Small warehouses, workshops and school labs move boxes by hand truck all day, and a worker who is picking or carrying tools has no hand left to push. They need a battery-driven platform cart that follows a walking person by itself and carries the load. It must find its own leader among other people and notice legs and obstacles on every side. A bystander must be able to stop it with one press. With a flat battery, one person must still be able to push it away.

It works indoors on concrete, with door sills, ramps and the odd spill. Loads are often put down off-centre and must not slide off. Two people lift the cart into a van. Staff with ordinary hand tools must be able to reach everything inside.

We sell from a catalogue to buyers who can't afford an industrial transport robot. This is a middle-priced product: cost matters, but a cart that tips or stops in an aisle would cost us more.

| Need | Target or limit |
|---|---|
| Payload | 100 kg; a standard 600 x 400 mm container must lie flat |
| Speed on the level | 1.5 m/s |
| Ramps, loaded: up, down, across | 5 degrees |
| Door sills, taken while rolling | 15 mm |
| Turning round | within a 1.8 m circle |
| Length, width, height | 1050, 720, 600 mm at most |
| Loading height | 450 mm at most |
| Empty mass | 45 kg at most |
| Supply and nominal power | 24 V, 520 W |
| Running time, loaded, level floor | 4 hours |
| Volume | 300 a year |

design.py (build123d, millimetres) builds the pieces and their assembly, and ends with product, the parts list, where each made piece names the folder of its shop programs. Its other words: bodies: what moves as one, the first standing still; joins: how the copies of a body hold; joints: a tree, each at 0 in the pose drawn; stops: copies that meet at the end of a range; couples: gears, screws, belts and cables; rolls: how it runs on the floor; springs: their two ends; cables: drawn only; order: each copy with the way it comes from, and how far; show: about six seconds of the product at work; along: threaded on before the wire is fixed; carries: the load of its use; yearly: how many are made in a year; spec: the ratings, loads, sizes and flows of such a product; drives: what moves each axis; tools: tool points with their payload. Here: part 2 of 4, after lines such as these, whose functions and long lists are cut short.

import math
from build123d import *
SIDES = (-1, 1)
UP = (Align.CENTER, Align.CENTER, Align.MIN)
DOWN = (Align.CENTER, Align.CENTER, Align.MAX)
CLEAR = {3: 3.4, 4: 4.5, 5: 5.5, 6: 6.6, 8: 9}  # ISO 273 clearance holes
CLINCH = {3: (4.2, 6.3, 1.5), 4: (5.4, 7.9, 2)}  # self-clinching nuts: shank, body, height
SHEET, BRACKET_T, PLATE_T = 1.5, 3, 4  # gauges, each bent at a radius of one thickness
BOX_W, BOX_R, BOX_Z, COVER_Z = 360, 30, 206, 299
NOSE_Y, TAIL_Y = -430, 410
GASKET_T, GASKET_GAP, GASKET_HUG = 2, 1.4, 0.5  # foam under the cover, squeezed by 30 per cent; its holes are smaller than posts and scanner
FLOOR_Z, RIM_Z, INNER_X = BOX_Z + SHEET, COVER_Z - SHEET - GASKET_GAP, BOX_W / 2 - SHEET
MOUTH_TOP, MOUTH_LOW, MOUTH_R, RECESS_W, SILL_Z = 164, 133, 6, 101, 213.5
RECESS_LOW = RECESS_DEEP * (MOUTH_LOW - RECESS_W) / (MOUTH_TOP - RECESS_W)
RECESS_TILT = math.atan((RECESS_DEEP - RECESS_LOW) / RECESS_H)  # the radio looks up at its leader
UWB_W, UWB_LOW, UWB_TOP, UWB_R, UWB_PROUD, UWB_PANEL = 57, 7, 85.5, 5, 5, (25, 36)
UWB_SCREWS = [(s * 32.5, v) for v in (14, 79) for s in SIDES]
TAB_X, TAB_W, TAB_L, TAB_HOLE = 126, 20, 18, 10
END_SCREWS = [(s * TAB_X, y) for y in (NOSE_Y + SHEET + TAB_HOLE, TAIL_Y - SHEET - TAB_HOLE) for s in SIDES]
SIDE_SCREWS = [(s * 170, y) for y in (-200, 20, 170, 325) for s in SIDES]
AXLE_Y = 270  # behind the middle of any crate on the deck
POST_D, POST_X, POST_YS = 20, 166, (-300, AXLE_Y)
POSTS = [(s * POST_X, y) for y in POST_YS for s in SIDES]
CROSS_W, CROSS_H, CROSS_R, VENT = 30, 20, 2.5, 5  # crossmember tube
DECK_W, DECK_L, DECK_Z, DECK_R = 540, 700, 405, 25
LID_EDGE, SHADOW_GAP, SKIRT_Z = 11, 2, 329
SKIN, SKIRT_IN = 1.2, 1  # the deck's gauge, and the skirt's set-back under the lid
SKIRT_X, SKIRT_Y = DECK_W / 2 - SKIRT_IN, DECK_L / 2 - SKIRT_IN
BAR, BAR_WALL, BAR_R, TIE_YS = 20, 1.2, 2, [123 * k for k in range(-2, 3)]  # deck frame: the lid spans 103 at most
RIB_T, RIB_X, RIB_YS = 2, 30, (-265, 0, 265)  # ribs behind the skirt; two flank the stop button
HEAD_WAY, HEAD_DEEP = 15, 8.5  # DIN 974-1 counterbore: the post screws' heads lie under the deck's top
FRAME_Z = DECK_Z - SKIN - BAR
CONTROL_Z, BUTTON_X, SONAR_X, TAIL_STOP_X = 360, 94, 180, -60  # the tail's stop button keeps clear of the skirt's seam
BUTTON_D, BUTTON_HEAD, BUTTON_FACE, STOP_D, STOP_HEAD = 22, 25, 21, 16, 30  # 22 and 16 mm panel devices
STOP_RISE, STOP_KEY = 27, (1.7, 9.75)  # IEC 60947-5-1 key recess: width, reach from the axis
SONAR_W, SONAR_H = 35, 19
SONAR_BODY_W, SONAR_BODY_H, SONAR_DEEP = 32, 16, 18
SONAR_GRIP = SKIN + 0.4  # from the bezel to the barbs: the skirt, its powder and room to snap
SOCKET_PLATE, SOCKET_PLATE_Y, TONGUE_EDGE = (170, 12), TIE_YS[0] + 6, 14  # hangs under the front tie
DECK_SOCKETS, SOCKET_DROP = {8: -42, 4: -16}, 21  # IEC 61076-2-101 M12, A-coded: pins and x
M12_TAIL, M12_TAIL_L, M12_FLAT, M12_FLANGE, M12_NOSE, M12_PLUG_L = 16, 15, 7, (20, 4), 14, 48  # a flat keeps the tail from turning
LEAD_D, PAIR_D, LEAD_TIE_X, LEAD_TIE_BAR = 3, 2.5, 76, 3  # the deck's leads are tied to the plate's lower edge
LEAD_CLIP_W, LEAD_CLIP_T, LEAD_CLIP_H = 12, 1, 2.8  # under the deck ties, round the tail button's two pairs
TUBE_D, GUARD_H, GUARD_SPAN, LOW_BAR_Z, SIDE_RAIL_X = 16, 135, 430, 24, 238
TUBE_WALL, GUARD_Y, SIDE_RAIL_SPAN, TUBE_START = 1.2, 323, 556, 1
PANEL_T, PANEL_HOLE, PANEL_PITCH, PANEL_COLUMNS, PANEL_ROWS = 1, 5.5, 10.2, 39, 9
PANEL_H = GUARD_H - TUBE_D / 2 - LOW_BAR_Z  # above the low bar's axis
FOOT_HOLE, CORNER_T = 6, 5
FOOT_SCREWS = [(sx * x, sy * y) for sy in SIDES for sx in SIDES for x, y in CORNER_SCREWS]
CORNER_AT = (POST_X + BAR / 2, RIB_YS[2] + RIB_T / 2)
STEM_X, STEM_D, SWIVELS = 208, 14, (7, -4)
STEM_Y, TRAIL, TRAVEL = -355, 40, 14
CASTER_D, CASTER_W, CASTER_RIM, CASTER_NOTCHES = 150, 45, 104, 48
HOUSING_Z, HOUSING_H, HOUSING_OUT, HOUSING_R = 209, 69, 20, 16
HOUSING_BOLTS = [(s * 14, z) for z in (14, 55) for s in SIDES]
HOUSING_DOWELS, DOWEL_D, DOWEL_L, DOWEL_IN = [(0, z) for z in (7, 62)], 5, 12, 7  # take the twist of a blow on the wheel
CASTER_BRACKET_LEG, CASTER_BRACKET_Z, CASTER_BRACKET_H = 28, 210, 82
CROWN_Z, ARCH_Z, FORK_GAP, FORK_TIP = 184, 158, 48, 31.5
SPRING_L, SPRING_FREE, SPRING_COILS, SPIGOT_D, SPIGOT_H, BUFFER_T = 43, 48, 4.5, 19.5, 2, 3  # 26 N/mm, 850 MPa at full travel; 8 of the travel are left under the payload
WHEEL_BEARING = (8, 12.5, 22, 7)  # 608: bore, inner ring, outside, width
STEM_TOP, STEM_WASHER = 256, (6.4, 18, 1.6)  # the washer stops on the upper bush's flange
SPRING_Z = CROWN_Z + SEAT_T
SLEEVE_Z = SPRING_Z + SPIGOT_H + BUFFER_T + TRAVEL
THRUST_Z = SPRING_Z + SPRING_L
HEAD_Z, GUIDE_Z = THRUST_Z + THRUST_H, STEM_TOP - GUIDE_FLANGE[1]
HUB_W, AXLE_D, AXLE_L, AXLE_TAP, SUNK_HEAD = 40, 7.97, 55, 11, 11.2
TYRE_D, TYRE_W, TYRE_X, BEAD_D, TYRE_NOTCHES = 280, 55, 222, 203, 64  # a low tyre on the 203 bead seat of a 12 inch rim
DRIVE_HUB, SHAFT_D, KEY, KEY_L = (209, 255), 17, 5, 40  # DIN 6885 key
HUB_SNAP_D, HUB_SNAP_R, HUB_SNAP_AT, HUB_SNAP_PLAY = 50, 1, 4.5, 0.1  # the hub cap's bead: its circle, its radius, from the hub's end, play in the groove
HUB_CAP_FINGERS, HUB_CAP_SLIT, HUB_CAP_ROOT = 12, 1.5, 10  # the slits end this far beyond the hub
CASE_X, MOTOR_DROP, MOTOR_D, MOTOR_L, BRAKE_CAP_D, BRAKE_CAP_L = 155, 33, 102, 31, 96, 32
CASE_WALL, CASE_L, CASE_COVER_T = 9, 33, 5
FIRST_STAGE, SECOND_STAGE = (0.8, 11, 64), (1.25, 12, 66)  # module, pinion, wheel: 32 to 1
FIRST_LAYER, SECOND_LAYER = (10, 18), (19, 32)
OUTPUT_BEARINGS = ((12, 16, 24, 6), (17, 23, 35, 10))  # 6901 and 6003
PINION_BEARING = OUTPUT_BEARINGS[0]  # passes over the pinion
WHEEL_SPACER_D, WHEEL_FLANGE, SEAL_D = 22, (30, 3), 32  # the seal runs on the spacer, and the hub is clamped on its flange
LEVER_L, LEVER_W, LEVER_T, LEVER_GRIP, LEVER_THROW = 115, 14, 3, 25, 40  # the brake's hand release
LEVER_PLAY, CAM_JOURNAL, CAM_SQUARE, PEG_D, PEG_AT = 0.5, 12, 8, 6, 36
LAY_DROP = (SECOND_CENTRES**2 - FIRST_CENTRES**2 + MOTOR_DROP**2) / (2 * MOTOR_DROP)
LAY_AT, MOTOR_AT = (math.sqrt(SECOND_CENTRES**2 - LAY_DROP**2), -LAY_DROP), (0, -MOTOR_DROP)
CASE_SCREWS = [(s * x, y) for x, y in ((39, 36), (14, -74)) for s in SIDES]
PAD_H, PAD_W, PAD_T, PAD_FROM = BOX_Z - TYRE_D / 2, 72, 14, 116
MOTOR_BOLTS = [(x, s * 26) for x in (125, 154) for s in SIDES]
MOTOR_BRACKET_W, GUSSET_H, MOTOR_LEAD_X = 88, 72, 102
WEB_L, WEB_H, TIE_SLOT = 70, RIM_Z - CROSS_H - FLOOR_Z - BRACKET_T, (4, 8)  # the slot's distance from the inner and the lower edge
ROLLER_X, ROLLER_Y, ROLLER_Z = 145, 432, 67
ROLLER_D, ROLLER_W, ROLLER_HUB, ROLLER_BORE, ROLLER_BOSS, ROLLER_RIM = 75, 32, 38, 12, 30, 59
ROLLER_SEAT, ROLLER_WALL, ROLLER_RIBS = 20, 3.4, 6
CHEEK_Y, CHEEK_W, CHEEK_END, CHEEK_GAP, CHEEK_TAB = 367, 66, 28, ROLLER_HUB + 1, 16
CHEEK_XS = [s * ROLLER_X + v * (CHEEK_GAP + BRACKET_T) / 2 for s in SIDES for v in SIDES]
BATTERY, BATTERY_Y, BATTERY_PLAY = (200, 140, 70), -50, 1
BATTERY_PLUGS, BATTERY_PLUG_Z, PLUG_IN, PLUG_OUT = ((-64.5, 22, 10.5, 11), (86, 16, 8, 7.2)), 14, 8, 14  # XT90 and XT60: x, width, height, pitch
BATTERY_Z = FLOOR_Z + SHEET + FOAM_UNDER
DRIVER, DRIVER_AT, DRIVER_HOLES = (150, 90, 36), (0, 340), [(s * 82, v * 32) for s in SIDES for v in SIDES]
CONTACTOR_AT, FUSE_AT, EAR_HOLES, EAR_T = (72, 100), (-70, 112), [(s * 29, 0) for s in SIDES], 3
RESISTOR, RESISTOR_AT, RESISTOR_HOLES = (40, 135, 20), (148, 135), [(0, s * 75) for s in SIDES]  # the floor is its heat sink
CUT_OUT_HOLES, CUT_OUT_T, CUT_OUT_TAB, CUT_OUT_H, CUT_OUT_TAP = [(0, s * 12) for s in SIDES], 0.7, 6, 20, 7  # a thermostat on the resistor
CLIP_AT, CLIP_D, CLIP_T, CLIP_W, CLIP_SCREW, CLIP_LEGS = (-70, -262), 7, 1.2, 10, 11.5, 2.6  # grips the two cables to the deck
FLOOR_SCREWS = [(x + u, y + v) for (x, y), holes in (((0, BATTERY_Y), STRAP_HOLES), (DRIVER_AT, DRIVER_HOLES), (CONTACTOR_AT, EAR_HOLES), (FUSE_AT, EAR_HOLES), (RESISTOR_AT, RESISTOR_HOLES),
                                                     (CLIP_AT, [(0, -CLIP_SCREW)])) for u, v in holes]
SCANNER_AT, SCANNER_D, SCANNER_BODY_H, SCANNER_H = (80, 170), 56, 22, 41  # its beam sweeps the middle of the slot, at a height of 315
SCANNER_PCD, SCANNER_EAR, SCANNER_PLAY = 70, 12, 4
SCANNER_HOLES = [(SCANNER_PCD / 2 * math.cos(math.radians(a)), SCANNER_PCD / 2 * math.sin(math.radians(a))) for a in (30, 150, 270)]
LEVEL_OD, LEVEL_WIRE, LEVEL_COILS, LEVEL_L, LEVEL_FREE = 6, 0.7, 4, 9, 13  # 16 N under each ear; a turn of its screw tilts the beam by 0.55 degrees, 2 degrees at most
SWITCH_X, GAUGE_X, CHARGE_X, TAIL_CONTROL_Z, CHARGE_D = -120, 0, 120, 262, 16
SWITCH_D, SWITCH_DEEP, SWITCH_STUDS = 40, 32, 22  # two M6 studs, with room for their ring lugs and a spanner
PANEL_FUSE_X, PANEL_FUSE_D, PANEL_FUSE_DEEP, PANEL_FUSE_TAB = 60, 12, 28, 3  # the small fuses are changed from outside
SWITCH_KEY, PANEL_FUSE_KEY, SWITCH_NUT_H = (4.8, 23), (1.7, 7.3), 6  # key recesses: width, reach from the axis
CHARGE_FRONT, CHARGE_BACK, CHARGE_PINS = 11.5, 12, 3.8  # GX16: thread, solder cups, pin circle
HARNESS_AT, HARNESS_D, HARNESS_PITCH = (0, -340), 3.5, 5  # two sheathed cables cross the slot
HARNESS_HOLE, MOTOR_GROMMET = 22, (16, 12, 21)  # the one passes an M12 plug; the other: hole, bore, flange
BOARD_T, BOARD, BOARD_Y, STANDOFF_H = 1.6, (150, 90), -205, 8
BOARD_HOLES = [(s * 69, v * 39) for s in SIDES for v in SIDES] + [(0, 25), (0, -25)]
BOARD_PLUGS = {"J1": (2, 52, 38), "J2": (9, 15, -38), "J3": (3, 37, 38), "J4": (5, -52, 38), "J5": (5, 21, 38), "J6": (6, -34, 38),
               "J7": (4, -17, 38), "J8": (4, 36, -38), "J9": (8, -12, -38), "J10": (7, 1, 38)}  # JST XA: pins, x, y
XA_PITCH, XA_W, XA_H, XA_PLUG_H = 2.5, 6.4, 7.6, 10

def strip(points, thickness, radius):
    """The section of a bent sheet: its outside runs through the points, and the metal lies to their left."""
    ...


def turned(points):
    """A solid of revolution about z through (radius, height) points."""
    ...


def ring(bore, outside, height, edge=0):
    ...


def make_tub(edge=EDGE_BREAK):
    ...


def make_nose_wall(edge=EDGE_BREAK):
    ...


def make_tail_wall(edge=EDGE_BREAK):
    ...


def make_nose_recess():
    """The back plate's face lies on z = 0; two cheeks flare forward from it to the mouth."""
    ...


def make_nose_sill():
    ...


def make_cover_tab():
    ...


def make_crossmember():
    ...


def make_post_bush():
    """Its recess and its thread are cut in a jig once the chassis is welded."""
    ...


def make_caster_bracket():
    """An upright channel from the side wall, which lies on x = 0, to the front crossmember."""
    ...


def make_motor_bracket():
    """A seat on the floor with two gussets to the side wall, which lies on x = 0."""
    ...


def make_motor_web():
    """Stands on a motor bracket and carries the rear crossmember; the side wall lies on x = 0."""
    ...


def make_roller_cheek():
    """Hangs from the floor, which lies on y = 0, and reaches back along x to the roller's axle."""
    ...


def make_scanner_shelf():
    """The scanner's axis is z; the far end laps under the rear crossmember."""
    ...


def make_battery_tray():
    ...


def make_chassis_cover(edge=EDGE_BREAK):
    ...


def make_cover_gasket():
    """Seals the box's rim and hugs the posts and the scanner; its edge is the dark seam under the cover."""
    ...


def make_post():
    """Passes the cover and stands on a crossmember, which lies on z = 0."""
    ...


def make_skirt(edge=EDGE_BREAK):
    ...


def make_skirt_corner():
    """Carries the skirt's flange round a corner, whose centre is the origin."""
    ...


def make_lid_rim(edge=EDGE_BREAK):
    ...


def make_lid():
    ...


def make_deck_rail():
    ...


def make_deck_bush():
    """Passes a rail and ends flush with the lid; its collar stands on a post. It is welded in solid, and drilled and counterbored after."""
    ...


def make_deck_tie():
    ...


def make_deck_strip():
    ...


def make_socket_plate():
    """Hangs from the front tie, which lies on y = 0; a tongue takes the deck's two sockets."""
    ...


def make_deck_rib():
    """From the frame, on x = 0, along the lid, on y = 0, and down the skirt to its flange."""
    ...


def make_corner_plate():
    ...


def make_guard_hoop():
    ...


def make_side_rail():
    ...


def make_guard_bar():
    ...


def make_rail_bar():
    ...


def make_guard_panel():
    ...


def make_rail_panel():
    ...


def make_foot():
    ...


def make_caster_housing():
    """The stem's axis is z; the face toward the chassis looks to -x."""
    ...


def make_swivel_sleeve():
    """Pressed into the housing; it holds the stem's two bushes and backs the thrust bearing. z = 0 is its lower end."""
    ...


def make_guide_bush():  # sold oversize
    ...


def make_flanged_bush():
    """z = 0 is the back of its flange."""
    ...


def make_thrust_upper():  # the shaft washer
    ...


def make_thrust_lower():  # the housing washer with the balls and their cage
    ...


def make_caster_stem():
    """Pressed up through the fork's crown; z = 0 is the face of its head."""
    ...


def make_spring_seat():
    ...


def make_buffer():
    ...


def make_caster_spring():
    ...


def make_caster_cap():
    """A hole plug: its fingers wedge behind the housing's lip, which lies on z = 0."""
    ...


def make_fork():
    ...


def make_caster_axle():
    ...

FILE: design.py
def tyre(diameter, width, bead, bead_w, wall, notches):
    """About z, with two staggered rows of blocks on each side of a centre rib."""
    r, w, seat = diameter / 2, width / 2, bead / 2
    shoulder, belly = r - 0.2 * width, (r + seat) / 2
    with BuildPart() as rubber:
        with BuildSketch(Plane.XZ) as section:
            with BuildLine():
                ThreePointArc((shoulder, -0.88 * w), (r, 0), (shoulder, 0.88 * w))
                for s in SIDES:
                    ThreePointArc((shoulder, s * 0.88 * w), (belly, s * w), (seat, s * bead_w / 2))
                Line((seat, -bead_w / 2), (seat, bead_w / 2))
            make_face()
            fillet(section.vertices().group_by(Axis.X)[-1], width / 7)
            if wall:
                with Locations((belly - 1, 0)):
                    Ellipse((r - seat) / 2 - wall / 2, w - wall, mode=Mode.SUBTRACT)
                with Locations((seat, 0)):
                    Rectangle(r - seat, bead_w - 2 * wall, mode=Mode.SUBTRACT)
        revolve(axis=Axis.Z)
        grooves = [Rot(0, 0, (2 * k + row + (s > 0)) * 180 / notches) * Solid.make_box(2 * deep, width / 16, (end - start) * w, Plane((r - deep, -width / 32, min(s * start, s * end) * w)))
                   for row, (start, end, deep) in enumerate(((0.1, 0.3, 2.5), (0.4, 1, 0.1 * width))) for s in SIDES for k in range(notches)]
        add(grooves, mode=Mode.SUBTRACT)
    return rubber.part


def make_caster_tyre():
    return tyre(CASTER_D, CASTER_W, CASTER_RIM, 34, 0, CASTER_NOTCHES)


def make_caster_hub():
    seat, w, r = WHEEL_BEARING[2] / 2 - 0.03, HUB_W / 2, CASTER_RIM / 2
    half = [(seat - 2, w - WHEEL_BEARING[3]), (seat, w - WHEEL_BEARING[3]), (seat, w), (seat + 4, w), (seat + 8, 7), (r - 6, 5), (r - 3, 17), (r, 17)]
    with BuildPart() as hub:
        add(turned([(x, -z) for x, z in half] + half[::-1]))
        with PolarLocations(32, 5):
            Hole(10)
    return hub.part


def make_hub_spacer():
    return ring(8.1, 12, HUB_W - 2 * WHEEL_BEARING[3])


def make_axle_spacer():
    return ring(8.1, 12, (FORK_GAP - HUB_W) / 2)


# ---------------------------------------------------------------- drive wheels, gearmotors and rollers (bought)
def make_drive_tyre():
    return tyre(TYRE_D, TYRE_W, BEAD_D, 34, 5, TYRE_NOTCHES)


def make_drive_rim():  # five spokes
    seat, (inner, outer) = BEAD_D / 2, (x - TYRE_X for x in DRIVE_HUB)
    with BuildPart() as rim:
        add(turned([(SHAFT_D / 2 + 0.01, inner), (17, inner), (21, 2), (seat - 9, -4), (seat - 4, -20), (seat, -20), (seat, 20), (seat - 4, 20), (seat - 9, 6), (26, 16), (24, outer), (SHAFT_D / 2 + 0.01, outer)]))
        with BuildSketch() as windows:
            Circle(seat - 13)
            Circle(32, mode=Mode.SUBTRACT)
            with PolarLocations(seat / 2, 5):
                Rectangle(seat, 17, mode=Mode.SUBTRACT)
            fillet(windows.vertices(), 7)
        extrude(amount=outer, both=True, mode=Mode.SUBTRACT)
        with Locations((0, SHAFT_D / 2)):
            Box(KEY + 0.02, 2 * 2.3, 2 * outer, mode=Mode.SUBTRACT)
        with Locations((0, 0, outer - HUB_SNAP_AT)):
            Torus(HUB_SNAP_D / 2, HUB_SNAP_R + HUB_SNAP_PLAY, mode=Mode.SUBTRACT)
    return rim.part


def make_hub_cap():
    """Covers the wheel nut; the bead on its fingers snaps into the hub's groove. z = 0 is the hub's end."""
    with BuildPart() as cap:
        add(turned([(24.9, -6), (27, -6), (25, 20), (20, 26), (0, 26), (0, 24), (19, 24), (23, 19), (24, 0)]))
        with Locations((0, 0, -HUB_SNAP_AT)):
            Torus(HUB_SNAP_D / 2, HUB_SNAP_R)
        with PolarLocations(HUB_SNAP_D / 2, HUB_CAP_FINGERS):
            Box(6, HUB_CAP_SLIT, 2 * HUB_CAP_ROOT, mode=Mode.SUBTRACT)
    return cap.part


def spur(module, teeth, shift):
    """Involute teeth of 20 degrees, the first along x."""
    pitch = module * teeth / 2
    base, tip, root = pitch * math.cos(math.radians(20)), pitch + module * (1 + shift), pitch - module * (1.25 - shift)
    involute = lambda a: math.tan(a) - a
    half = lambda r: (math.pi / 2 + 2 * shift * math.tan(math.radians(20)) - 0.06) / teeth + involute(math.radians(20)) - involute(math.acos(min(base / r, 1)))
    radii = [root, (root + tip) / 2, tip]
    flanks = [(r, -half(r)) for r in radii] + [(r, half(r)) for r in radii[::-1]]
    edges = []
    for k in range(teeth):
        p = [Vector(r * math.cos(a + turn * math.tau / teeth), r * math.sin(a + turn * math.tau / teeth)) for turn in (k, k + 1) for r, a in flanks]
        edges += [Edge.make_three_point_arc(*p[:3]), Edge.make_line(p[2], p[3]), Edge.make_three_point_arc(*p[3:6]), Edge.make_line(p[5], p[6])]
    return Face(Wire(edges))


def meshed(turn, teeth, other, way):
    """The turn of a gear that meshes with one at the given turn, from which it lies along way."""
    toward = math.degrees(math.atan2(way[1], way[0]))
    return toward + 180 - 180 / other + (toward - turn) * teeth / other


def case_outline(wall=0):
    with BuildSketch() as outline:
        with Locations((0, -MOTOR_DROP / 2)):
            SlotCenterToCenter(MOTOR_DROP, MOTOR_D - 2 * wall, rotation=90)
        with Locations(LAY_AT):
            Circle(33 - wall)
        with Locations(*CASE_SCREWS):
            Circle(6, mode=Mode.SUBTRACT if wall else Mode.ADD)
    return outline.sketch


def make_right_gear_case():
    with BuildPart() as case:
        with BuildSketch():
            add(case_outline())
        extrude(amount=CASE_L)
        with BuildSketch(Plane.YZ):  # the pad that is screwed to the chassis
            Polygon((PAD_H, PAD_FROM - CASE_X), (PAD_H - PAD_T, PAD_FROM - CASE_X), (PAD_H - PAD_T - 4, -20), (24, 0), (24, CASE_WALL), (PAD_H, CASE_WALL + 4), align=None)
        extrude(amount=PAD_W / 2, both=True)
        with BuildSketch(Plane.XY.offset(CASE_WALL)):
            add(case_outline(4.5))
        extrude(amount=CASE_L, mode=Mode.SUBTRACT)
        for at, (_, _, outside, width) in (((0, 0), OUTPUT_BEARINGS[0]), (LAY_AT, WHEEL_BEARING), (MOTOR_AT, PINION_BEARING)):
            with Locations((*at, CASE_WALL)):
                Hole(outside / 2, width)
                Hole(outside / 2 - 3, CASE_WALL if at == MOTOR_AT else width + 0.5)
        with Locations(*[(x, y, CASE_L) for x, y in CASE_SCREWS]):
            Hole(4 / 2, 10)
        with Locations(*[Plane((y, PAD_H, x - CASE_X), z_dir=(0, 1, 0)) for x, y in MOTOR_BOLTS]):
            Hole(6 / 2, PAD_T - 1)
    return case.part


def make_left_gear_case():
    with BuildPart() as case:
        mirror(make_right_gear_case(), about=Plane.YZ)
    return case.part


def make_right_gear_cover():
    bearing = OUTPUT_BEARINGS[1]
    with BuildPart() as cover:
        with BuildSketch():
            add(case_outline())
        extrude(amount=CASE_COVER_T)
        Cone(25, 21, bearing[3] + 7, align=UP)
        with Locations(LAY_AT):
            Cone(17, 14, WHEEL_BEARING[3] + 3, align=UP)
            Cylinder(WHEEL_BEARING[2] / 2, WHEEL_BEARING[3], align=UP, mode=Mode.SUBTRACT)
            Cylinder(WHEEL_BEARING[2] / 2 - 3, WHEEL_BEARING[3] + 0.5, align=UP, mode=Mode.SUBTRACT)
        Cylinder(bearing[2] / 2, bearing[3], align=UP, mode=Mode.SUBTRACT)
        Hole(SEAL_D / 2)  # the lip seal
        with Locations(*CASE_SCREWS):
            Hole(CLEAR[4] / 2)
    return cover.part


def make_left_gear_cover():
    with BuildPart() as cover:
        mirror(make_right_gear_cover(), about=Plane.YZ)
    return cover.part


def make_output_shaft():
    r, end = SHAFT_D / 2, DRIVE_HUB[1] - CASE_X
    with BuildPart() as shaft:
        add(turned([(0, CASE_WALL - 6), (6, CASE_WALL - 6), (6, CASE_WALL), (7.5, CASE_WALL), (7.5, CASE_WALL + 1), (11, CASE_WALL + 1), (11, CASE_L), (r, CASE_L), (r, end - 2.5), (r - 0.5, end - 2),
                    (6, end - 2), (6, end + 18), (5, end + 19), (0, end + 19)]))
        with BuildSketch(Plane.XY.offset(SECOND_LAYER[0])):
            add(spur(SECOND_STAGE[0], SECOND_STAGE[2], -0.4))
            with PolarLocations(24, 6):
                Circle(7, mode=Mode.SUBTRACT)
        extrude(amount=SECOND_LAYER[1] - SECOND_LAYER[0])
        with BuildSketch(Plane.XZ.offset(3 - r)):
            with Locations((0, sum(DRIVE_HUB) / 2 - CASE_X)):
                SlotOverall(KEY_L, KEY, rotation=90)
        extrude(amount=-KEY, mode=Mode.SUBTRACT)
    return shaft.part


def make_wheel_spacer():  # from the output bearing to the wheel's hub
    length = DRIVE_HUB[0] - CASE_X - CASE_L - OUTPUT_BEARINGS[1][3]
    with BuildPart() as spacer:
        Cylinder(WHEEL_SPACER_D / 2, length, align=UP)
        with Locations((0, 0, length)):
            Cylinder(WHEEL_FLANGE[0] / 2, WHEEL_FLANGE[1], align=DOWN)
        Hole(SHAFT_D / 2 + 0.01)
        chamfer(spacer.edges().filter_by(GeomType.CIRCLE), 0.3)
    return spacer.part


def make_layshaft():
    with BuildPart() as shaft:
        with Locations((0, 0, CASE_WALL - WHEEL_BEARING[3])):
            Cylinder(4, CASE_L - CASE_WALL + 2 * WHEEL_BEARING[3], align=UP)
        with Locations((0, 0, CASE_WALL)):
            Cylinder(5.5, CASE_L - CASE_WALL, align=UP)
        for gear, (low, high) in ((spur(FIRST_STAGE[0], FIRST_STAGE[2], -0.4), FIRST_LAYER), (spur(*SECOND_STAGE[:2], 0.4), SECOND_LAYER)):
            with BuildSketch(Plane.XY.offset(low)):
                add(gear)
            extrude(amount=high - low)
    return shaft.part


def make_motor_rotor():
    seat, shoulder = PINION_BEARING[0] / 2, CASE_WALL - PINION_BEARING[3]
    with BuildPart() as rotor:
        add(turned([(0, -MOTOR_L - 12), (4, -MOTOR_L - 12), (4, 7 - MOTOR_L), (5.5, 7 - MOTOR_L), (5.5, -20), (25, -20), (25, -4), (7.5, -4), (7.5, shoulder), (seat, shoulder),
                    (seat, FIRST_LAYER[0] - 0.5), (0, FIRST_LAYER[0] - 0.5)]))
        with BuildSketch(Plane.XY.offset(-20)):  # ten magnets
            with PolarLocations(25, 10):
                Rectangle(5, 1.5)
        extrude(amount=16, mode=Mode.SUBTRACT)
        with BuildSketch(Plane.XY.offset(FIRST_LAYER[0] - 0.5)):
            add(spur(*FIRST_STAGE[:2], 0.4))
        extrude(amount=FIRST_LAYER[1] - FIRST_LAYER[0] + 0.5)
    return rotor.part


def make_motor_stator():  # twelve wound teeth
    with BuildPart() as stator:
        with Locations((0, 0, -20)):
            add(ring(82, MOTOR_D - 8, 16))
        with Locations((0, 0, -12)):
            with PolarLocations(34, 12):
                Box(17, 7, 16)
                Box(11, 13, 20)
    return stator.part


def make_hall_board():
    with BuildPart() as board:
        add(ring(40, 70, 1))
        with PolarLocations(23, 3, 0, 72):
            Box(3, 4, 3.2, align=UP)
    return board.part


def make_motor_shell():
    with BuildPart() as shell:
        Cylinder(MOTOR_D / 2, MOTOR_L, align=DOWN)
        chamfer(shell.edges().sort_by(Axis.Z)[0], 2)
        Hole(MOTOR_D / 2 - 4, MOTOR_L - WHEEL_BEARING[3])
        Hole(WHEEL_BEARING[2] / 2)
        with Locations((0, 40)):
            Hole(5)  # leads
    return shell.part


def make_brake_magnet():  # friction plate, armature and coil body
    with BuildPart() as brake:
        with Locations((0, 0, -3)):
            add(ring(24, 56, 3))
        with Locations((0, 0, -29)):
            add(ring(16, 56, 23, 0.5))
        with PolarLocations(25, 3):
            Cylinder(2.5, 7, align=DOWN)
    return brake.part


def make_brake_disc():
    return turned([(4, -1), (4, -11), (7, -11), (7, -5.9), (21, -5.9), (21, -3.1), (7, -3.1), (7, -1)])


def make_brake_cap():
    outlet = (0, BRAKE_CAP_D / 2, MOTOR_LEAD_X - CASE_X + MOTOR_L)
    with BuildPart() as cap:
        Cylinder(BRAKE_CAP_D / 2, BRAKE_CAP_L, align=DOWN)
        fillet(cap.edges().sort_by(Axis.Z)[0], 3)
        with Locations(Plane(outlet, z_dir=(0, 1, 0))):  # the leads leave here
            Cylinder(7, 12)
        Hole(BRAKE_CAP_D / 2 - 2, BRAKE_CAP_L - 2)
        Hole(CAM_JOURNAL / 2 + 0.05)
        peg = math.radians(LEVER_THROW / 2) + math.asin((LEVER_W + PEG_D) / 2 / PEG_AT)
        with Locations((0, 0, -BRAKE_CAP_L)):  # the lever's stops, for either hand
            with GridLocations(2 * PEG_AT * math.cos(peg), 2 * PEG_AT * math.sin(peg), 2, 2):
                Cylinder(PEG_D / 2, LEVER_PLAY + LEVER_T, align=DOWN)
    return cap.part


def make_release_cam():
    """Turns in the brake magnet and the cap, whose end is z = 0."""
    with BuildPart() as cam:
        # Its ramps draw the armature off the disc, catch past centre and open a microswitch
        add(turned([(0, -LEVER_PLAY), (CAM_JOURNAL / 2, -LEVER_PLAY), (CAM_JOURNAL / 2, 2.05), (13, 2.05), (13, 2.95), (7.95, 2.95), (7.95, 19), (0, 19)]))
        with Locations((0, 0, -LEVER_PLAY)):
            Box(CAM_SQUARE, CAM_SQUARE, LEVER_T, align=DOWN)
    return cam.part


def make_release_lever():
    """Reaches along x to the tail; its grip is turned up along z."""
    with BuildPart() as lever:
        with BuildSketch(Plane.XZ):
            add(strip([(0, 0), (LEVER_L, 0), (LEVER_L, LEVER_GRIP)], LEVER_T, LEVER_T))
        extrude(amount=LEVER_W / 2, both=True)
        Cylinder(11, LEVER_T, align=UP)
        Box(CAM_SQUARE, CAM_SQUARE, LEVER_T, align=UP, mode=Mode.SUBTRACT)
        fillet(lever.edges().filter_by(Axis.X).group_by(Axis.Z)[-1], 4)
    return lever.part


def make_shaft_seal():
    r, lip = SEAL_D / 2, WHEEL_SPACER_D / 2
    return turned([(r, 0), (r, 7), (lip + 1, 7), (lip, 3), (lip + 1, 2), (lip + 2, 5.5), (r - 1.5, 5.5), (r - 1.5, 0)])


def make_wheel_key():
    with BuildPart() as key:
        with BuildSketch():
            SlotOverall(KEY_L, KEY)
        extrude(amount=KEY)
    return key.part


def make_roller_centre():
    inside = ROLLER_RIM / 2 - ROLLER_WALL
    with BuildPart() as centre:
        with Locations((0, 0, ROLLER_HUB / 2)):
            Cylinder(ROLLER_RIM / 2, ROLLER_W)
            Cylinder(inside, ROLLER_W, mode=Mode.SUBTRACT)
            Cylinder(inside + 0.1, ROLLER_WALL)  # web
            with PolarLocations((inside + ROLLER_BOSS / 2) / 2, ROLLER_RIBS):
                Box(inside - ROLLER_BOSS / 2 + 2, ROLLER_WALL * 0.8, ROLLER_W * 0.75)
            Cylinder(ROLLER_BOSS / 2, ROLLER_HUB)
            Cylinder(ROLLER_SEAT / 2, ROLLER_HUB, mode=Mode.SUBTRACT)
    return centre.part


def make_roller_tread():
    with BuildPart() as tread:
        with Locations((0, 0, ROLLER_HUB / 2)):
            Cylinder(ROLLER_D / 2, ROLLER_W)
            fillet(tread.edges(), ROLLER_W * 0.16)
            Cylinder(ROLLER_RIM / 2, ROLLER_W, mode=Mode.SUBTRACT)
    return tread.part


def make_roller_bearing():  # a plain bush
    return ring(ROLLER_BORE, ROLLER_SEAT, ROLLER_HUB)


# ---------------------------------------------------------------- electrics
def make_battery():
    with BuildPart() as pack:
        Box(*BATTERY, align=UP)
        fillet(pack.edges(), 4)
        for x, width, height, _ in BATTERY_PLUGS:
            with Locations((x, BATTERY[1] / 2, BATTERY_PLUG_Z)):
                add(xt_plug(width, height), mode=Mode.SUBTRACT)
    return pack.part


def xt_plug(width, height):
    """Keyed by two cut corners; its socket's mouth lies on y = 0."""
    with BuildPart() as plug:
        with Locations((0, -PLUG_IN, 0)):
            Box(width, PLUG_IN + PLUG_OUT, height, align=(Align.CENTER, Align.MIN, Align.CENTER))
        chamfer(plug.edges().filter_by(Axis.Y).group_by(Axis.X)[-1], height / 4)
    return plug.part


def cable_tie(near, far, wide):
    """Drawn round leads that run along z, from near, and through a slot at far."""
    with BuildPart() as tie:
        with BuildSketch():
            with Locations(((near + far) / 2, 0)):
                RectangleRounded(far - near + 2.4, wide + 2.4, wide / 2)
                RectangleRounded(far - near, wide, wide / 2 - 1.2, mode=Mode.SUBTRACT)
        extrude(amount=1.8, both=True)
        with Locations((near - 2.3, 0, 0)):
            Box(4.6, 6.4, 6.2)
    return tie.part


def make_cable_tie():  # round a motor's leads and the motor web
    return cable_tie(-6, INNER_X - WEB_L + TIE_SLOT[0] - MOTOR_LEAD_X, 8.4)


def make_lead_tie():  # round two pairs, a lead under them and the socket plate
    return cable_tie(-PAIR_D / 2 - LEAD_D, PAIR_D / 2 + LEAD_TIE_BAR, 2 * PAIR_D + 0.4)


def make_lead_clip():
    """Sticks to a deck tie, whose underside is z = 0; the leads run along y."""
    with BuildPart() as clip:
        Box(LEAD_CLIP_W, LEAD_CLIP_W, LEAD_CLIP_T, align=DOWN)
        Box(2 * (LEAD_CLIP_H + LEAD_CLIP_T), LEAD_CLIP_W, LEAD_CLIP_H + 2 * LEAD_CLIP_T, align=DOWN)
        with Locations((0, 0, -LEAD_CLIP_T)):
            Box(2 * LEAD_CLIP_H, LEAD_CLIP_W, LEAD_CLIP_H, align=DOWN, mode=Mode.SUBTRACT)
            Box(0.4, LEAD_CLIP_W, LEAD_CLIP_W, align=DOWN, mode=Mode.SUBTRACT)  # the leads are pressed in here
    return clip.part


def make_harness_clip():
    """The cables run along x; its legs reach toward -y."""
    r = CLIP_D / 2 + CLIP_T
    with BuildPart() as clip:
        with BuildSketch(Plane.YZ):
            Rectangle(CLIP_SCREW + CLIP_W / 2, CLIP_LEGS, align=(Align.MAX, Align.MIN))
            with Locations((0, r)):
                Circle(r)
                Circle(CLIP_D / 2, mode=Mode.SUBTRACT)
            with Locations((0, CLIP_T)):
                Rectangle(CLIP_SCREW + CLIP_W, CLIP_LEGS - 2 * CLIP_T, align=(Align.MAX, Align.MIN), mode=Mode.SUBTRACT)
        extrude(amount=CLIP_W / 2, both=True)
        with Locations((0, -CLIP_SCREW)):
            Hole(CLEAR[4] / 2)
    return clip.part


def eared_base(width, length, holes):
    with BuildPart() as base:
        with BuildSketch():
            RectangleRounded(width, length, 4)
            with Locations(*holes):
                Circle(CLEAR[4] / 2, mode=Mode.SUBTRACT)
        extrude(amount=EAR_T)
    return base.part


def make_motor_driver():
    width, length, height = DRIVER
    with BuildPart() as driver:
        add(eared_base(width + 28, length, DRIVER_HOLES))
        Box(*DRIVER, align=UP)
        with Locations((0, 0, height)):
            with GridLocations(10, 0, 14, 1):
                Box(5, length, 12, mode=Mode.SUBTRACT)  # fins
        with Locations((0, -length / 2, 16)):
            Box(width - 10, 12, 20)  # terminals for supply and brake resistor, and sockets for the motors, the Hall sensors, CAN and enable
    return driver.part


def make_contactor():
    with BuildPart() as contactor:
        add(eared_base(70, 24, EAR_HOLES))
        Cylinder(20, 44, align=UP)
        with Locations((0, 0, 44)):
            Box(2, 34, 10, align=UP)
            with GridLocations(20, 0, 2, 1):
                Cylinder(3, 10, align=UP)
    return contactor.part


def make_fuse_holder():
    with BuildPart() as holder:
        add(eared_base(70, 24, EAR_HOLES))
        Box(30, 66, 24, align=UP)
        fillet(holder.edges().group_by(Axis.Z)[-1], 3)
    return holder.part


def make_brake_resistor():
    width, length, height = RESISTOR
    with BuildPart() as resistor:
        add(eared_base(width, length + 30, RESISTOR_HOLES))
        Box(*RESISTOR, align=UP)
        chamfer(resistor.edges().filter_by(Axis.Y).group_by(Axis.Z)[-1], 4)
        with Locations(*[(x, y, height) for x, y in CUT_OUT_HOLES]):
            Hole(3 / 2, CUT_OUT_TAP)  # M3
    return resistor.part


def make_cut_out():
    with BuildPart() as thermostat:
        with BuildSketch():
            SlotOverall(32, 8, rotation=90)
            Circle(10)
            with Locations(*CUT_OUT_HOLES):
                Circle(CLEAR[3] / 2, mode=Mode.SUBTRACT)
        extrude(amount=CUT_OUT_T)
        Cylinder(15 / 2, 11, align=UP)
        with GridLocations(2 * CUT_OUT_TAB, 0, 2, 1):
            Box(0.8, 6.3, CUT_OUT_H, align=UP)
    return thermostat.part


def make_scanner_base():
    with BuildPart() as base:
        with BuildSketch():
            for ear in SCANNER_HOLES:
                SlotCenterPoint((ear[0] / 2, ear[1] / 2), ear, SCANNER_EAR)
            with Locations(*SCANNER_HOLES):
                Circle(CLEAR[3] / 2, mode=Mode.SUBTRACT)
        extrude(amount=EAR_T)
        Cylinder(SCANNER_D / 2, SCANNER_BODY_H, align=UP)
    return base.part


def make_scanner_window():  # the mirror spins inside it
    with BuildPart() as window:
        Cone(SCANNER_D / 2 - 2, SCANNER_D / 2 - 4, SCANNER_H - SCANNER_BODY_H, align=UP)
        fillet(window.edges().sort_by(Axis.Z)[-1], 3)
    return window.part


def make_uwb_unit():
    middle, height = (UWB_LOW + UWB_TOP) / 2, UWB_TOP - UWB_LOW
    with BuildPart() as unit:
        with BuildSketch(Plane.XY.offset(-SHEET)) as face:
            with Locations((0, middle)):
                Rectangle(UWB_W, height)
            fillet(face.vertices().group_by(Axis.Y)[0], UWB_R)
        extrude(amount=SHEET + UWB_PROUD)
        fillet(unit.edges().group_by(Axis.Z)[-1], 1.5)
        with BuildSketch(Plane.XY.offset(UWB_PROUD)):  # the aerial's window
            with Locations((0, middle - 2)):
                RectangleRounded(*UWB_PANEL, 2)
        extrude(amount=-0.4, mode=Mode.SUBTRACT)
        with Locations((0, middle, -SHEET)):
            Box(76, height, 9, align=DOWN)
        with Locations(*[(x, y, -SHEET) for x, y in UWB_SCREWS]):
            Hole(3 / 2, 7)
    return unit.part


def make_sonar():
    """Clips into the skirt, whose face is z = 0."""
    with BuildPart() as sonar:
        with BuildSketch():
            SlotOverall(SONAR_W, SONAR_H)
        extrude(amount=1.2)
        chamfer(sonar.edges().group_by(Axis.Z)[-1], 0.5)
        with BuildSketch():
            SlotOverall(SONAR_BODY_W, SONAR_BODY_H)
        extrude(amount=-SONAR_DEEP)
        with Locations(*[(s * 7.5, 0, 1.2) for s in SIDES]):
            Hole(6, 0.6)  # sender and receiver
        edge = SONAR_BODY_H / 2
        with BuildSketch(Plane.YZ):  # two barbed arms, free toward the bezel
            Polygon((edge - 1, -SONAR_GRIP), (edge + 0.7, -SONAR_GRIP), (edge, -6), (edge - 1, -6), align=None)
            mirror(about=Plane.YZ)
        extrude(amount=3, both=True)
        with GridLocations(0, 2 * edge - 3.4, 1, 2):
            Box(8, 1.4, 12, align=DOWN, mode=Mode.SUBTRACT)
        with GridLocations(7, 2 * edge, 2, 2):
            Box(1, 4, 12, align=DOWN, mode=Mode.SUBTRACT)
        with GridLocations(0, 2 * edge, 1, 2):
            Box(8, 4, SONAR_GRIP, align=DOWN, mode=Mode.SUBTRACT)
    return sonar.part

def panel_barrel(thread, head, head_h, deep, key=None):
    """A panel device: its head seats on z = 0, and its threaded barrel runs to -z. A lug under the head lies in the hole's key recess."""
    with BuildPart() as body:
        Cylinder(head / 2, head_h, align=UP)
        chamfer(body.edges().sort_by(Axis.Z)[-1], 0.8)
        Cylinder(thread / 2, 12, align=DOWN)
        Cylinder(thread / 2 - 1, deep, align=DOWN)
        if key:
            Box(key[0] - 0.3, key[1] - 0.2, SKIN - 0.1, align=(Align.CENTER, Align.MIN, Align.MAX))
    return body.part


def panel_nut(thread, flats, height=3):
    with BuildPart() as nut:
        with BuildSketch():
            RegularPolygon(flats / 2, 6, major_radius=False)
            Circle(thread / 2, mode=Mode.SUBTRACT)
        extrude(amount=-height)
    return nut.part


def make_button_body():
    with BuildPart() as body:
        add(panel_barrel(BUTTON_D, BUTTON_HEAD, 2.2, 30))
        with Locations((0, 0, 2.2)):
            Hole(BUTTON_FACE / 2, 2)
        with Locations((0, 0, -30)):
            with PolarLocations(5.5, 4):
                Box(0.5, 2.8, 7, align=DOWN)  # contact and lamp tabs
    return body.part


def make_button_lens():
    with BuildPart() as lens:
        Cylinder(BUTTON_FACE / 2, 2.4, align=UP)
        fillet(lens.edges().sort_by(Axis.Z)[-1], 0.4)
    return lens.part


def make_stop_body():
    with BuildPart() as body:
        add(panel_barrel(STOP_D, 20, 5, 28, STOP_KEY))
        with Locations((0, 0, 5)):
            Hole(6.55, 10)
        with Locations((0, 0, -28)):
            with GridLocations(7, 7, 2, 2):
                Box(2.8, 0.5, 6, align=DOWN)  # two normally closed contacts
    return body.part


def make_stop_head():
    with BuildPart() as head:
        with Locations((0, 0, STOP_RISE - 0.5)):
            Cylinder(STOP_HEAD / 2, 13.5, align=DOWN)
        fillet(head.edges().sort_by(Axis.Z)[-1], 6)
        fillet(head.edges().sort_by(Axis.Z)[0], 1.5)
        with Locations((0, 0, -1)):
            Cylinder(6.5, 15, align=UP)
        with BuildSketch(Plane.XY.offset(STOP_RISE - 0.5)):  # ridges that a finger turns it by
            for start in (20, 140, 260):
                SlotArc(CenterArc((0, 0), 6.5, start, 80), 1.6)
        extrude(amount=0.5)
    return head.part


def make_switch_body():
    with BuildPart() as body:
        add(panel_barrel(SWITCH_D, 50, 5, SWITCH_DEEP, SWITCH_KEY))
        with Locations((0, 0, 5)):
            Hole(5, 15)
        with Locations((0, 0, -7)):
            Cylinder(7, 3, align=DOWN, mode=Mode.SUBTRACT)
        with Locations((0, 0, -SWITCH_DEEP)):
            Box(2, 34, 14, align=DOWN)  # barrier
            with GridLocations(SWITCH_STUDS, 0, 2, 1):
                Cylinder(3, 10, align=DOWN)
    return body.part


def make_switch_knob():
    with BuildPart() as knob:
        Cylinder(20, 4, align=UP)
        Cylinder(5, 15, align=DOWN)
        with Locations((0, 0, -12)):
            Cylinder(7, 3, align=DOWN)  # the cam that closes the contact
        Box(9, 44, 15, align=UP)
        fillet(knob.edges().group_by(Axis.Z)[-1], 2)
    return knob.part


def make_panel_fuse():
    with BuildPart() as holder:
        add(panel_barrel(PANEL_FUSE_D, 15, 8, PANEL_FUSE_DEEP, PANEL_FUSE_KEY))
        with Locations((0, 0, 8)):
            Box(9, 1.4, 3, mode=Mode.SUBTRACT)  # a coin turns the fuse carrier out
        with Locations((0, 0, -PANEL_FUSE_DEEP)):
            with GridLocations(2 * PANEL_FUSE_TAB, 0, 2, 1):
                Box(0.5, 4.8, 8, align=DOWN)
    return holder.part


def make_charge_gauge():
    with BuildPart() as gauge:
        add(panel_barrel(BUTTON_D, 29, 6, 26))
        with Locations((0, 0, 6)):
            Box(19, 10, 1, mode=Mode.SUBTRACT)
    return gauge.part


def make_charge_socket():  # GX16
    """Goes in from behind: the panel's back lies on z = 0."""
    with BuildPart() as socket:
        Cylinder(19 / 2, 2.5, align=DOWN)
        Cylinder(CHARGE_D / 2, 7.5, align=DOWN)
        Cylinder(CHARGE_D / 2, CHARGE_FRONT, align=UP)
        with Locations((0, 0, CHARGE_FRONT)):
            Hole(6.6, 9)
        with Locations((0, 0, -CHARGE_BACK)):
            with PolarLocations(CHARGE_PINS, 3):
                Cylinder(1, CHARGE_BACK + 9, align=UP)
    return socket.part


def make_socket_nut():  # in the socket's coordinates, as on a panel of 2
    with BuildPart() as nut:
        with BuildSketch(Plane.XY.offset(2)):
            RegularPolygon(18 / 2, 6, major_radius=False)
            Circle(CHARGE_D / 2 + 0.04, mode=Mode.SUBTRACT)
        extrude(amount=2)
    return nut.part


def m12_tail(play=0):
    with BuildSketch() as section:
        Circle(M12_TAIL / 2 + play)
        with Locations((0, M12_FLAT + play)):
            Rectangle(M12_TAIL, M12_TAIL, align=(Align.CENTER, Align.MIN), mode=Mode.SUBTRACT)
    return section.sketch


def make_deck_socket():
    """Its flange seats on z = 0, and the leads are potted in its tail."""
    with BuildPart() as socket:
        extrude(m12_tail(), -M12_TAIL_L)
        Cylinder(M12_FLANGE[0] / 2, M12_FLANGE[1], align=UP)
        Cylinder(12 / 2, M12_NOSE, align=UP)
        with Locations((0, 0, M12_NOSE)):
            Hole(8.4 / 2, 8)  # its pins and their key
    return socket.part


def make_harness_plug():  # in the socket's coordinates
    start, nut = M12_FLANGE[1] + 1, M12_NOSE + 5
    with BuildPart() as plug:
        add(turned([(0, M12_NOSE - 7), (4.1, M12_NOSE - 7), (4.1, M12_NOSE), (6, M12_NOSE), (6, start), (7.5, start), (7.5, nut), (6, nut), (6, nut + 1), (7, nut + 1), (6.5, M12_PLUG_L - 10),
                    (3, M12_PLUG_L), (0, M12_PLUG_L)]))
    return plug.part


def make_controller_board():
    with BuildPart() as board:
        with BuildSketch():
            RectangleRounded(*BOARD, 3)
            with Locations(*BOARD_HOLES):
                Circle(3.2 / 2, mode=Mode.SUBTRACT)
        extrude(amount=BOARD_T)
    return board.part


def xa_socket(pins):
    with BuildPart() as socket:
        Box((pins + 1) * XA_PITCH, XA_W, XA_H, align=UP)
        with Locations((0, 0, 2)):
            Box((pins + 1) * XA_PITCH - 1.6, XA_W - 1.6, XA_H, align=UP, mode=Mode.SUBTRACT)
        with Locations((0, 0.4 - XA_W / 2, 3)):
            Box(1.5, 1, XA_H, align=UP, mode=Mode.SUBTRACT)  # keyway
    return socket.part


def xa_plug(pins):
    with BuildPart() as plug:
        with Locations((0, 0, 2)):
            Box((pins + 1) * XA_PITCH - 1.6, XA_W - 1.6, XA_PLUG_H - 2, align=UP)
        with Locations((0, 0.5 - XA_W / 2, 3)):
            Box(1.3, 1, XA_PLUG_H - 3, align=UP)  # key
        with Locations((0, XA_W / 2, XA_H + 0.2)):
            Box(4, 2, 0.8, align=UP)
        with Locations((0, XA_W / 2 + 0.6, XA_H)):
            Box(4, 0.8, 7)  # the latch, which a thumb rocks; its hook
    return plug.part


def make_harness_grommet():
    """Slit from the side to both bores: it is closed round the cables and pushed into the cover, whose top is z = 0."""
    r = HARNESS_HOLE / 2
    with BuildPart() as rubber:
        add(turned([(0, -SHEET - 2), (r - 0.5, -SHEET - 2), (r + 0.6, -SHEET), (r, -SHEET), (r, 0), (r + 2, 0), (r + 1, 1.5), (0, 1.5)]))
        with GridLocations(HARNESS_PITCH, 0, 2, 1):
            Hole(HARNESS_D / 2)
            Box(0.1, HARNESS_HOLE, 10, align=(Align.CENTER, Align.MIN, Align.CENTER), mode=Mode.SUBTRACT)
    return rubber.part


def grommet(hole, bore, flange):
    """For a sheet from z = 0 down."""
    with BuildPart() as rubber:
        with Locations((0, 0, 1), (0, 0, -SHEET - 1)):
            Cylinder(flange / 2, 2)
        fillet(rubber.edges().filter_by(GeomType.CIRCLE), 0.8)
        Cylinder(hole / 2, SHEET, align=DOWN)
        Hole(bore / 2)
        fillet(rubber.edges().filter_by(GeomType.CIRCLE).filter_by(lambda e: abs(e.radius - bore / 2) < 0.01), 0.4)
    return rubber.part


# ---------------------------------------------------------------- standard parts
def screw(d, length, head, key):
    """head: its (radius, height) outline from the shank to the top; key: the hexagon socket."""
    top = head[-1][1]
    with BuildPart() as bolt:
        add(turned([(0, -length), (0.39 * d, -length), (d / 2, 0.11 * d - length), *head, (0, top)]))
        with BuildSketch(Plane.XY.offset(top)):
            RegularPolygon(key / 2, 6, major_radius=False)
        extrude(amount=-0.36 * d, mode=Mode.SUBTRACT)
    return bolt.part


def button_screw(d, length):
    return screw(d, length, [(d / 2, 0), (0.95 * d, 0), (0.95 * d, 0.08 * d), (0.86 * d, 0.22 * d), (0.66 * d, 0.42 * d), (0.4 * d, 0.55 * d)], 0.6 * d)


def cap_screw(d, length):
    r = {6: 5, 8: 6.5}[d]
    return screw(d, length, [(d / 2, 0), (r, 0), (r, 0.9 * d), (r - 0.1 * d, d)], d - 1.5)


def make_axle_screw():
    return screw(5, 12, [(2.5, -3.1), (SUNK_HEAD / 2, 0)], 3)


def hex_nut(d, flats, height, collar=0):
    """collar: the height of a lock nut's nylon ring."""
    with BuildPart() as nut:
        with BuildSketch():
            RegularPolygon(flats / 2, 6, major_radius=False)
        extrude(amount=height)
        if collar:
            with Locations((0, 0, height)):
                Cone(0.47 * flats, 0.4 * flats, collar, align=UP)
        Hole(d / 2)
    return nut.part


def make_dowel():
    with BuildPart() as pin:
        Cylinder(DOWEL_D / 2, DOWEL_L, align=UP)
        chamfer(pin.edges().filter_by(GeomType.CIRCLE), 0.5)
    return pin.part


def clinch_nut(d):
    shank, body, height = CLINCH[d]
    return turned([(d / 2, -0.9), (shank / 2, -0.9), (shank / 2, 0), (body / 2, 0), (body / 2, height), (d / 2, height)])


def inner_ring(bearing):
    return ring(bearing[0], bearing[1], bearing[3])


def outer_ring(bearing):
    return ring(bearing[1] + 0.1, bearing[2], bearing[3], 0.3)


# ---------------------------------------------------------------- places
FLIP = Rot(180, 0, 0)
FACING = {s: Rot(0, 0, 90 - 90 * s) for s in SIDES}  # turns +x to that side
STEMS = [Pos(s * STEM_X, STEM_Y, 0) for s in SIDES]
FORKS = [stem * Rot(0, 0, swivel) for stem, swivel in zip(STEMS, SWIVELS)]
CASTER_AXLES = [fork * Pos(0, TRAIL, CASTER_D / 2) * Rot(0, 90, 0) for fork in FORKS]
CASES = [Plane((s * CASE_X, AXLE_Y, TYRE_D / 2), x_dir=(0, s, 0), z_dir=(s, 0, 0)).location for s in SIDES]
LAY_TURNS = [meshed(0, SECOND_STAGE[2], SECOND_STAGE[1], (s * LAY_AT[0], LAY_AT[1])) for s in SIDES]
LAYS = [case * Pos(s * LAY_AT[0], LAY_AT[1]) * Rot(0, 0, turn) for case, s, turn in zip(CASES, SIDES, LAY_TURNS)]
MOTORS = [case * Pos(*MOTOR_AT) for case in CASES]
ROTORS = [motor * Rot(0, 0, meshed(turn, FIRST_STAGE[2], FIRST_STAGE[1], (-s * LAY_AT[0], LAY_DROP - MOTOR_DROP))) for motor, s, turn in zip(MOTORS, SIDES, LAY_TURNS)]
LEVERS = [motor * Pos(0, 0, -MOTOR_L - BRAKE_CAP_L) * FACING[s] * Rot(0, 0, -s * LEVER_THROW / 2) for motor, s in zip(MOTORS, SIDES)]  # down: the brake is free to close
ROLLERS = [Pos(s * ROLLER_X, ROLLER_Y, ROLLER_Z) * Rot(0, 90 * s, 0) for s in SIDES]
HOUSING_FACES = {s: Plane((s * BOX_W / 2, STEM_Y, HOUSING_Z), x_dir=(0, -s, 0), z_dir=(-s, 0, 0)).location for s in SIDES}  # z runs into the chassis
GUARDS = [Pos(0, s * GUARD_Y, DECK_Z) * Rot(0, 0, 90 + 90 * s) for s in SIDES]
SIDE_RAILS = [Pos(s * SIDE_RAIL_X, 0, DECK_Z) * Rot(0, 0, 90) for s in SIDES]
RAIL_PANELS = [Plane((s * (SIDE_RAIL_X - TUBE_D / 2), 0, DECK_Z + LOW_BAR_Z + PANEL_H / 2), x_dir=(0, -s, 0), z_dir=(-s, 0, 0)).location for s in SIDES]  # on the inside
RIBS = [Pos(s * CORNER_AT[0], y, 0) * FACING[s] for s in SIDES for y in RIB_YS] + [Pos(s * RIB_X, v * (TIE_YS[-1] + BAR / 2), 0) * Rot(0, 0, 90 * v) for v in SIDES for s in SIDES]
SKIRT_CORNERS = [Pos(s * (DECK_W / 2 - DECK_R), v * (DECK_L / 2 - DECK_R), SKIRT_Z) * Rot(0, 0, 90 * k) for k, (s, v) in enumerate(((1, 1), (-1, 1), (-1, -1), (1, -1)))]
UPRIGHT = Pos(0, RIB_T / 2, 0) * Rot(90, 0, 0)
BATTERY_SOCKETS = [Pos(x, BATTERY_Y + BATTERY[1] / 2, BATTERY_Z + BATTERY_PLUG_Z) for x, *_ in BATTERY_PLUGS]
RECESS = Pos(0, NOSE_Y + SHEET + RECESS_LOW, SILL_Z + 0.5) * Rot(90 - math.degrees(RECESS_TILT), 0, 0)
FRONT = Pos(0, -SKIRT_Y, CONTROL_Z) * Rot(90, 0, 0)
STOP_BUTTONS = [FRONT, Pos(TAIL_STOP_X, 0, 0) * Rot(0, 0, 180) * FRONT]
TAIL = Pos(0, TAIL_Y, TAIL_CONTROL_Z) * Rot(-90, 0, 0)
CONTROLLER = Pos(0, BOARD_Y, BOX_Z + STANDOFF_H)
SOCKET_BAR = Pos(0, SOCKET_PLATE_Y, FRAME_Z) * Rot(90, 0, 0)
INLETS = {pins: SOCKET_BAR * Pos(x, -SOCKET_DROP, RIB_T) for pins, x in DECK_SOCKETS.items()}
LEAD_Y, LEAD_Z = SOCKET_PLATE_Y - RIB_T / 2, FRAME_Z - SOCKET_PLATE[1] - PAIR_D / 2
SHELF = Pos(*SCANNER_AT, RIM_Z - CROSS_H)
SCANNER = SHELF * Pos(0, 0, LEVEL_L)
CUT_OUT = Pos(*RESISTOR_AT, FLOOR_Z + RESISTOR[2])
PLUGS = {pins: [CONTROLLER * Pos(x, y, BOARD_T) for n, x, y in BOARD_PLUGS.values() if n == pins] for pins in sorted({n for n, _, _ in BOARD_PLUGS.values()})}
SMALL_BEARINGS = [at * Pos(0, 0, z) for lay, motor in zip(LAYS, MOTORS) for at, z in ((lay, CASE_WALL - WHEEL_BEARING[3]), (lay, CASE_L), (motor, -MOTOR_L))]
WHEEL_BEARINGS = [axle * Pos(0, 0, z) for axle in CASTER_AXLES for z in (-HUB_W / 2, HUB_W / 2 - WHEEL_BEARING[3])]


def copies(piece, places, shift=Location()):
    return [place * shift * piece for place in places]


def lift(z):
    return Pos(0, 0, z)


def spots(points, z=0):
    return [Pos(x, y, z) for x, y in points]


if __name__ == "__main__":
    foot, m3, m4, m6, nut_22, nut_16 = make_foot(), button_screw(3, 6), button_screw(4, 8), cap_screw(6, 16), panel_nut(BUTTON_D, 25), panel_nut(STOP_D, 19)
    buttons = [FRONT * Pos(s * BUTTON_X, 0) for s in SIDES]
    board_posts = [Pos(x, BOARD_Y + y, BOX_Z) for x, y in BOARD_HOLES]
    housing_bolts = [HOUSING_FACES[s] * place for s in SIDES for place in spots(HOUSING_BOLTS, SHEET + BRACKET_T)]
    panel_fuse, nut_12, deck_socket, harness_plug = make_panel_fuse(), panel_nut(PANEL_FUSE_D, 14), make_deck_socket(), make_harness_plug()
    assembly = Compound(children=[
        lift(BOX_Z) * make_tub(),  # Tub-1
        Pos(0, NOSE_Y, BOX_Z) * make_nose_wall(),  # Nose wall-1
        Pos(0, TAIL_Y, BOX_Z) * Rot(0, 0, 180) * make_tail_wall(),  # Tail wall-1
        RECESS * make_nose_recess(),  # Nose recess-1
        Pos(0, NOSE_Y + SHEET, SILL_Z - SHEET) * make_nose_sill(),  # Nose sill-1
        *copies(make_cover_tab(), [Pos(x, y, RIM_Z - BRACKET_T) * Rot(0, 0, 180 * (y > 0)) for x, y in END_SCREWS], Pos(0, -TAB_HOLE)),  # Cover tab
        *copies(make_crossmember(), [Pos(0, y, RIM_Z - CROSS_H) for y in POST_YS]),  # Crossmember
        *copies(make_post_bush(), spots(POSTS, RIM_Z - CROSS_H)),  # Post bush
        *copies(make_caster_bracket(), [Pos(s * INNER_X, STEM_Y, CASTER_BRACKET_Z) * FACING[s] for s in SIDES]),  # Caster bracket
        *copies(make_motor_bracket(), [Pos(s * INNER_X, AXLE_Y, FLOOR_Z) * FACING[s] for s in SIDES]),  # Motor bracket
        *copies(make_motor_web(), [Pos(s * INNER_X, AXLE_Y, FLOOR_Z + BRACKET_T) * FACING[s] for s in SIDES], UPRIGHT),  # Motor web
        *copies(make_roller_cheek(), [Plane((x - BRACKET_T / 2, CHEEK_Y, BOX_Z), x_dir=(0, 1, 0), z_dir=(1, 0, 0)).location for x in CHEEK_XS]),  # Roller cheek
        SHELF * lift(-BRACKET_T) * make_scanner_shelf(),  # Scanner shelf-1
        Pos(0, BATTERY_Y, FLOOR_Z) * make_battery_tray(),  # Battery tray-1
        *copies(clinch_nut(3), spots(SIDE_SCREWS, RIM_Z - SHEET), FLIP),  # Clinch nut M3
        *copies(clinch_nut(4), spots(FLOOR_SCREWS, BOX_Z), FLIP),  # Clinch nut M4
        *copies(ring(3, CLINCH[3][0], STANDOFF_H), board_posts),  # Standoff
        lift(COVER_Z - SHEET) * make_chassis_cover(),  # Chassis cover-1
        lift(COVER_Z - SHEET - GASKET_T) * make_cover_gasket(),  # Cover gasket-1
        *copies(button_screw(3, 8), spots(END_SCREWS + SIDE_SCREWS, COVER_Z)),  # Cover screw
        *copies(make_post(), spots(POSTS, RIM_Z)),  # Post
        *copies(cap_screw(8, 120), spots(POSTS, DECK_Z - HEAD_DEEP)),  # Post screw

        lift(SKIRT_Z) * make_skirt(),  # Skirt-1
        *copies(make_skirt_corner(), SKIRT_CORNERS),  # Skirt corner
        *copies(make_deck_rail(), [Pos(s * POST_X, 0, FRAME_Z) for s in SIDES], Rot(0, 0, 90)),  # Deck rail
        *copies(make_deck_tie(), [Pos(0, y, FRAME_Z) for y in TIE_YS]),  # Deck tie
        *copies(make_deck_bush(), spots(POSTS, FRAME_Z)),  # Deck bush
        SOCKET_BAR * make_socket_plate(),  # Socket plate-1
        *copies(make_deck_rib(), RIBS, lift(DECK_Z - SKIN) * UPRIGHT),  # Deck rib
        *copies(make_corner_plate(), [Pos(s * CORNER_AT[0], v * CORNER_AT[1], DECK_Z - SKIN - CORNER_T / 2) * Rot(90 - 90 * v, 90 - 90 * s, 0) for s in SIDES for v in SIDES], lift(-CORNER_T / 2)),  # Corner plate
        lift(DECK_Z - SKIN) * make_lid(),  # Lid-1
        lift(DECK_Z - LID_EDGE) * make_lid_rim(),  # Lid rim-1
        *copies(make_deck_strip(), [Pos(0, y, DECK_Z) for y in TIE_YS]),  # Deck strip
        *copies(make_guard_hoop(), GUARDS),  # Guard hoop
        *copies(make_guard_bar(), GUARDS, lift(LOW_BAR_Z)),  # Guard bar
        *copies(make_guard_panel(), GUARDS, Pos(0, TUBE_D / 2 + PANEL_T, LOW_BAR_Z + PANEL_H / 2) * Rot(90, 0, 0)),  # Guard panel
        *copies(foot, [guard * Pos(s * GUARD_SPAN / 2, 0) for guard in GUARDS for s in SIDES]),  # Guard foot
        *copies(make_side_rail(), SIDE_RAILS),  # Side rail
        *copies(make_rail_bar(), SIDE_RAILS, lift(LOW_BAR_Z)),  # Rail bar
        *copies(make_rail_panel(), RAIL_PANELS),  # Rail panel
        *copies(foot, [rail * Pos(s * SIDE_RAIL_SPAN / 2, 0) for rail in SIDE_RAILS for s in SIDES]),  # Rail foot
        *copies(button_screw(5, 12), spots([p for k, p in enumerate(FOOT_SCREWS) if k % 4 < 2], DECK_Z + PLATE_T)),  # Guard screw
        *copies(button_screw(5, 12), spots([p for k, p in enumerate(FOOT_SCREWS) if k % 4 > 1], DECK_Z + PLATE_T)),  # Rail screw

        *copies(make_caster_housing(), [stem * FACING[s] for stem, s in zip(STEMS, SIDES)], lift(HOUSING_Z)),  # Caster housing
        *copies(make_dowel(), [HOUSING_FACES[s] * place for s in SIDES for place in spots(HOUSING_DOWELS, -DOWEL_IN)]),  # Housing dowel
        *copies(ring(6.4, 12, 1.6), housing_bolts),  # Housing washer
        *copies(m6, housing_bolts, lift(1.6)),  # Housing screw
        *copies(make_swivel_sleeve(), STEMS, lift(SLEEVE_Z)),  # Swivel sleeve
        *copies(make_guide_bush(), STEMS, lift(SLEEVE_Z)),  # Guide bush
        *copies(make_flanged_bush(), STEMS, lift(GUIDE_Z)),  # Flanged bush
        *copies(make_thrust_upper(), STEMS, lift(HEAD_Z) * FLIP),  # Thrust bearing upper
        *copies(make_thrust_lower(), FORKS, lift(THRUST_Z)),  # Thrust bearing lower
        *copies(make_caster_cap(), STEMS, lift(HOUSING_Z + HOUSING_H)),  # Caster cap
        *copies(make_fork(), FORKS),  # Fork
        *copies(make_caster_stem(), FORKS, lift(ARCH_Z)),  # Caster stem
        *copies(make_spring_seat(), FORKS, lift(CROWN_Z)),  # Spring seat
        *copies(make_buffer(), FORKS, lift(SPRING_Z + SPIGOT_H)),  # Buffer
        *copies(make_caster_spring(), FORKS, lift(SPRING_Z)),  # Caster spring
        *copies(ring(*STEM_WASHER), FORKS, lift(STEM_TOP)),  # Stem washer
        *copies(button_screw(6, 12), FORKS, lift(STEM_TOP + STEM_WASHER[2])),  # Stem screw
        *copies(make_caster_tyre(), CASTER_AXLES),  # Caster tyre
        *copies(make_caster_hub(), CASTER_AXLES),  # Caster hub
        *copies(outer_ring(WHEEL_BEARING), WHEEL_BEARINGS),  # Wheel bearing outer
        *copies(inner_ring(WHEEL_BEARING), WHEEL_BEARINGS),  # Wheel bearing inner
        *copies(make_hub_spacer(), CASTER_AXLES, lift(WHEEL_BEARING[3] - HUB_W / 2)),  # Hub spacer
        *copies(make_axle_spacer(), [axle * lift(z) for axle in CASTER_AXLES for z in (-FORK_GAP / 2, HUB_W / 2)]),  # Axle spacer
        *copies(make_caster_axle(), CASTER_AXLES),  # Caster axle
        *copies(make_axle_screw(), [axle * turn for axle in CASTER_AXLES for turn in (FLIP, Location())], lift(FORK_TIP)),  # Axle screw

        CASES[0] * make_left_gear_case(),  # Left gear case-1
        CASES[1] * make_right_gear_case(),  # Right gear case-1
        CASES[0] * lift(CASE_L) * make_left_gear_cover(),  # Left gear cover-1
        CASES[1] * lift(CASE_L) * make_right_gear_cover(),  # Right gear cover-1
        *copies(button_screw(4, 12), [case * at for case in CASES for at in spots(CASE_SCREWS, CASE_L + CASE_COVER_T)]),  # Gear cover screw
        *copies(make_motor_shell(), MOTORS),  # Motor shell
        *copies(make_motor_stator(), MOTORS),  # Motor stator
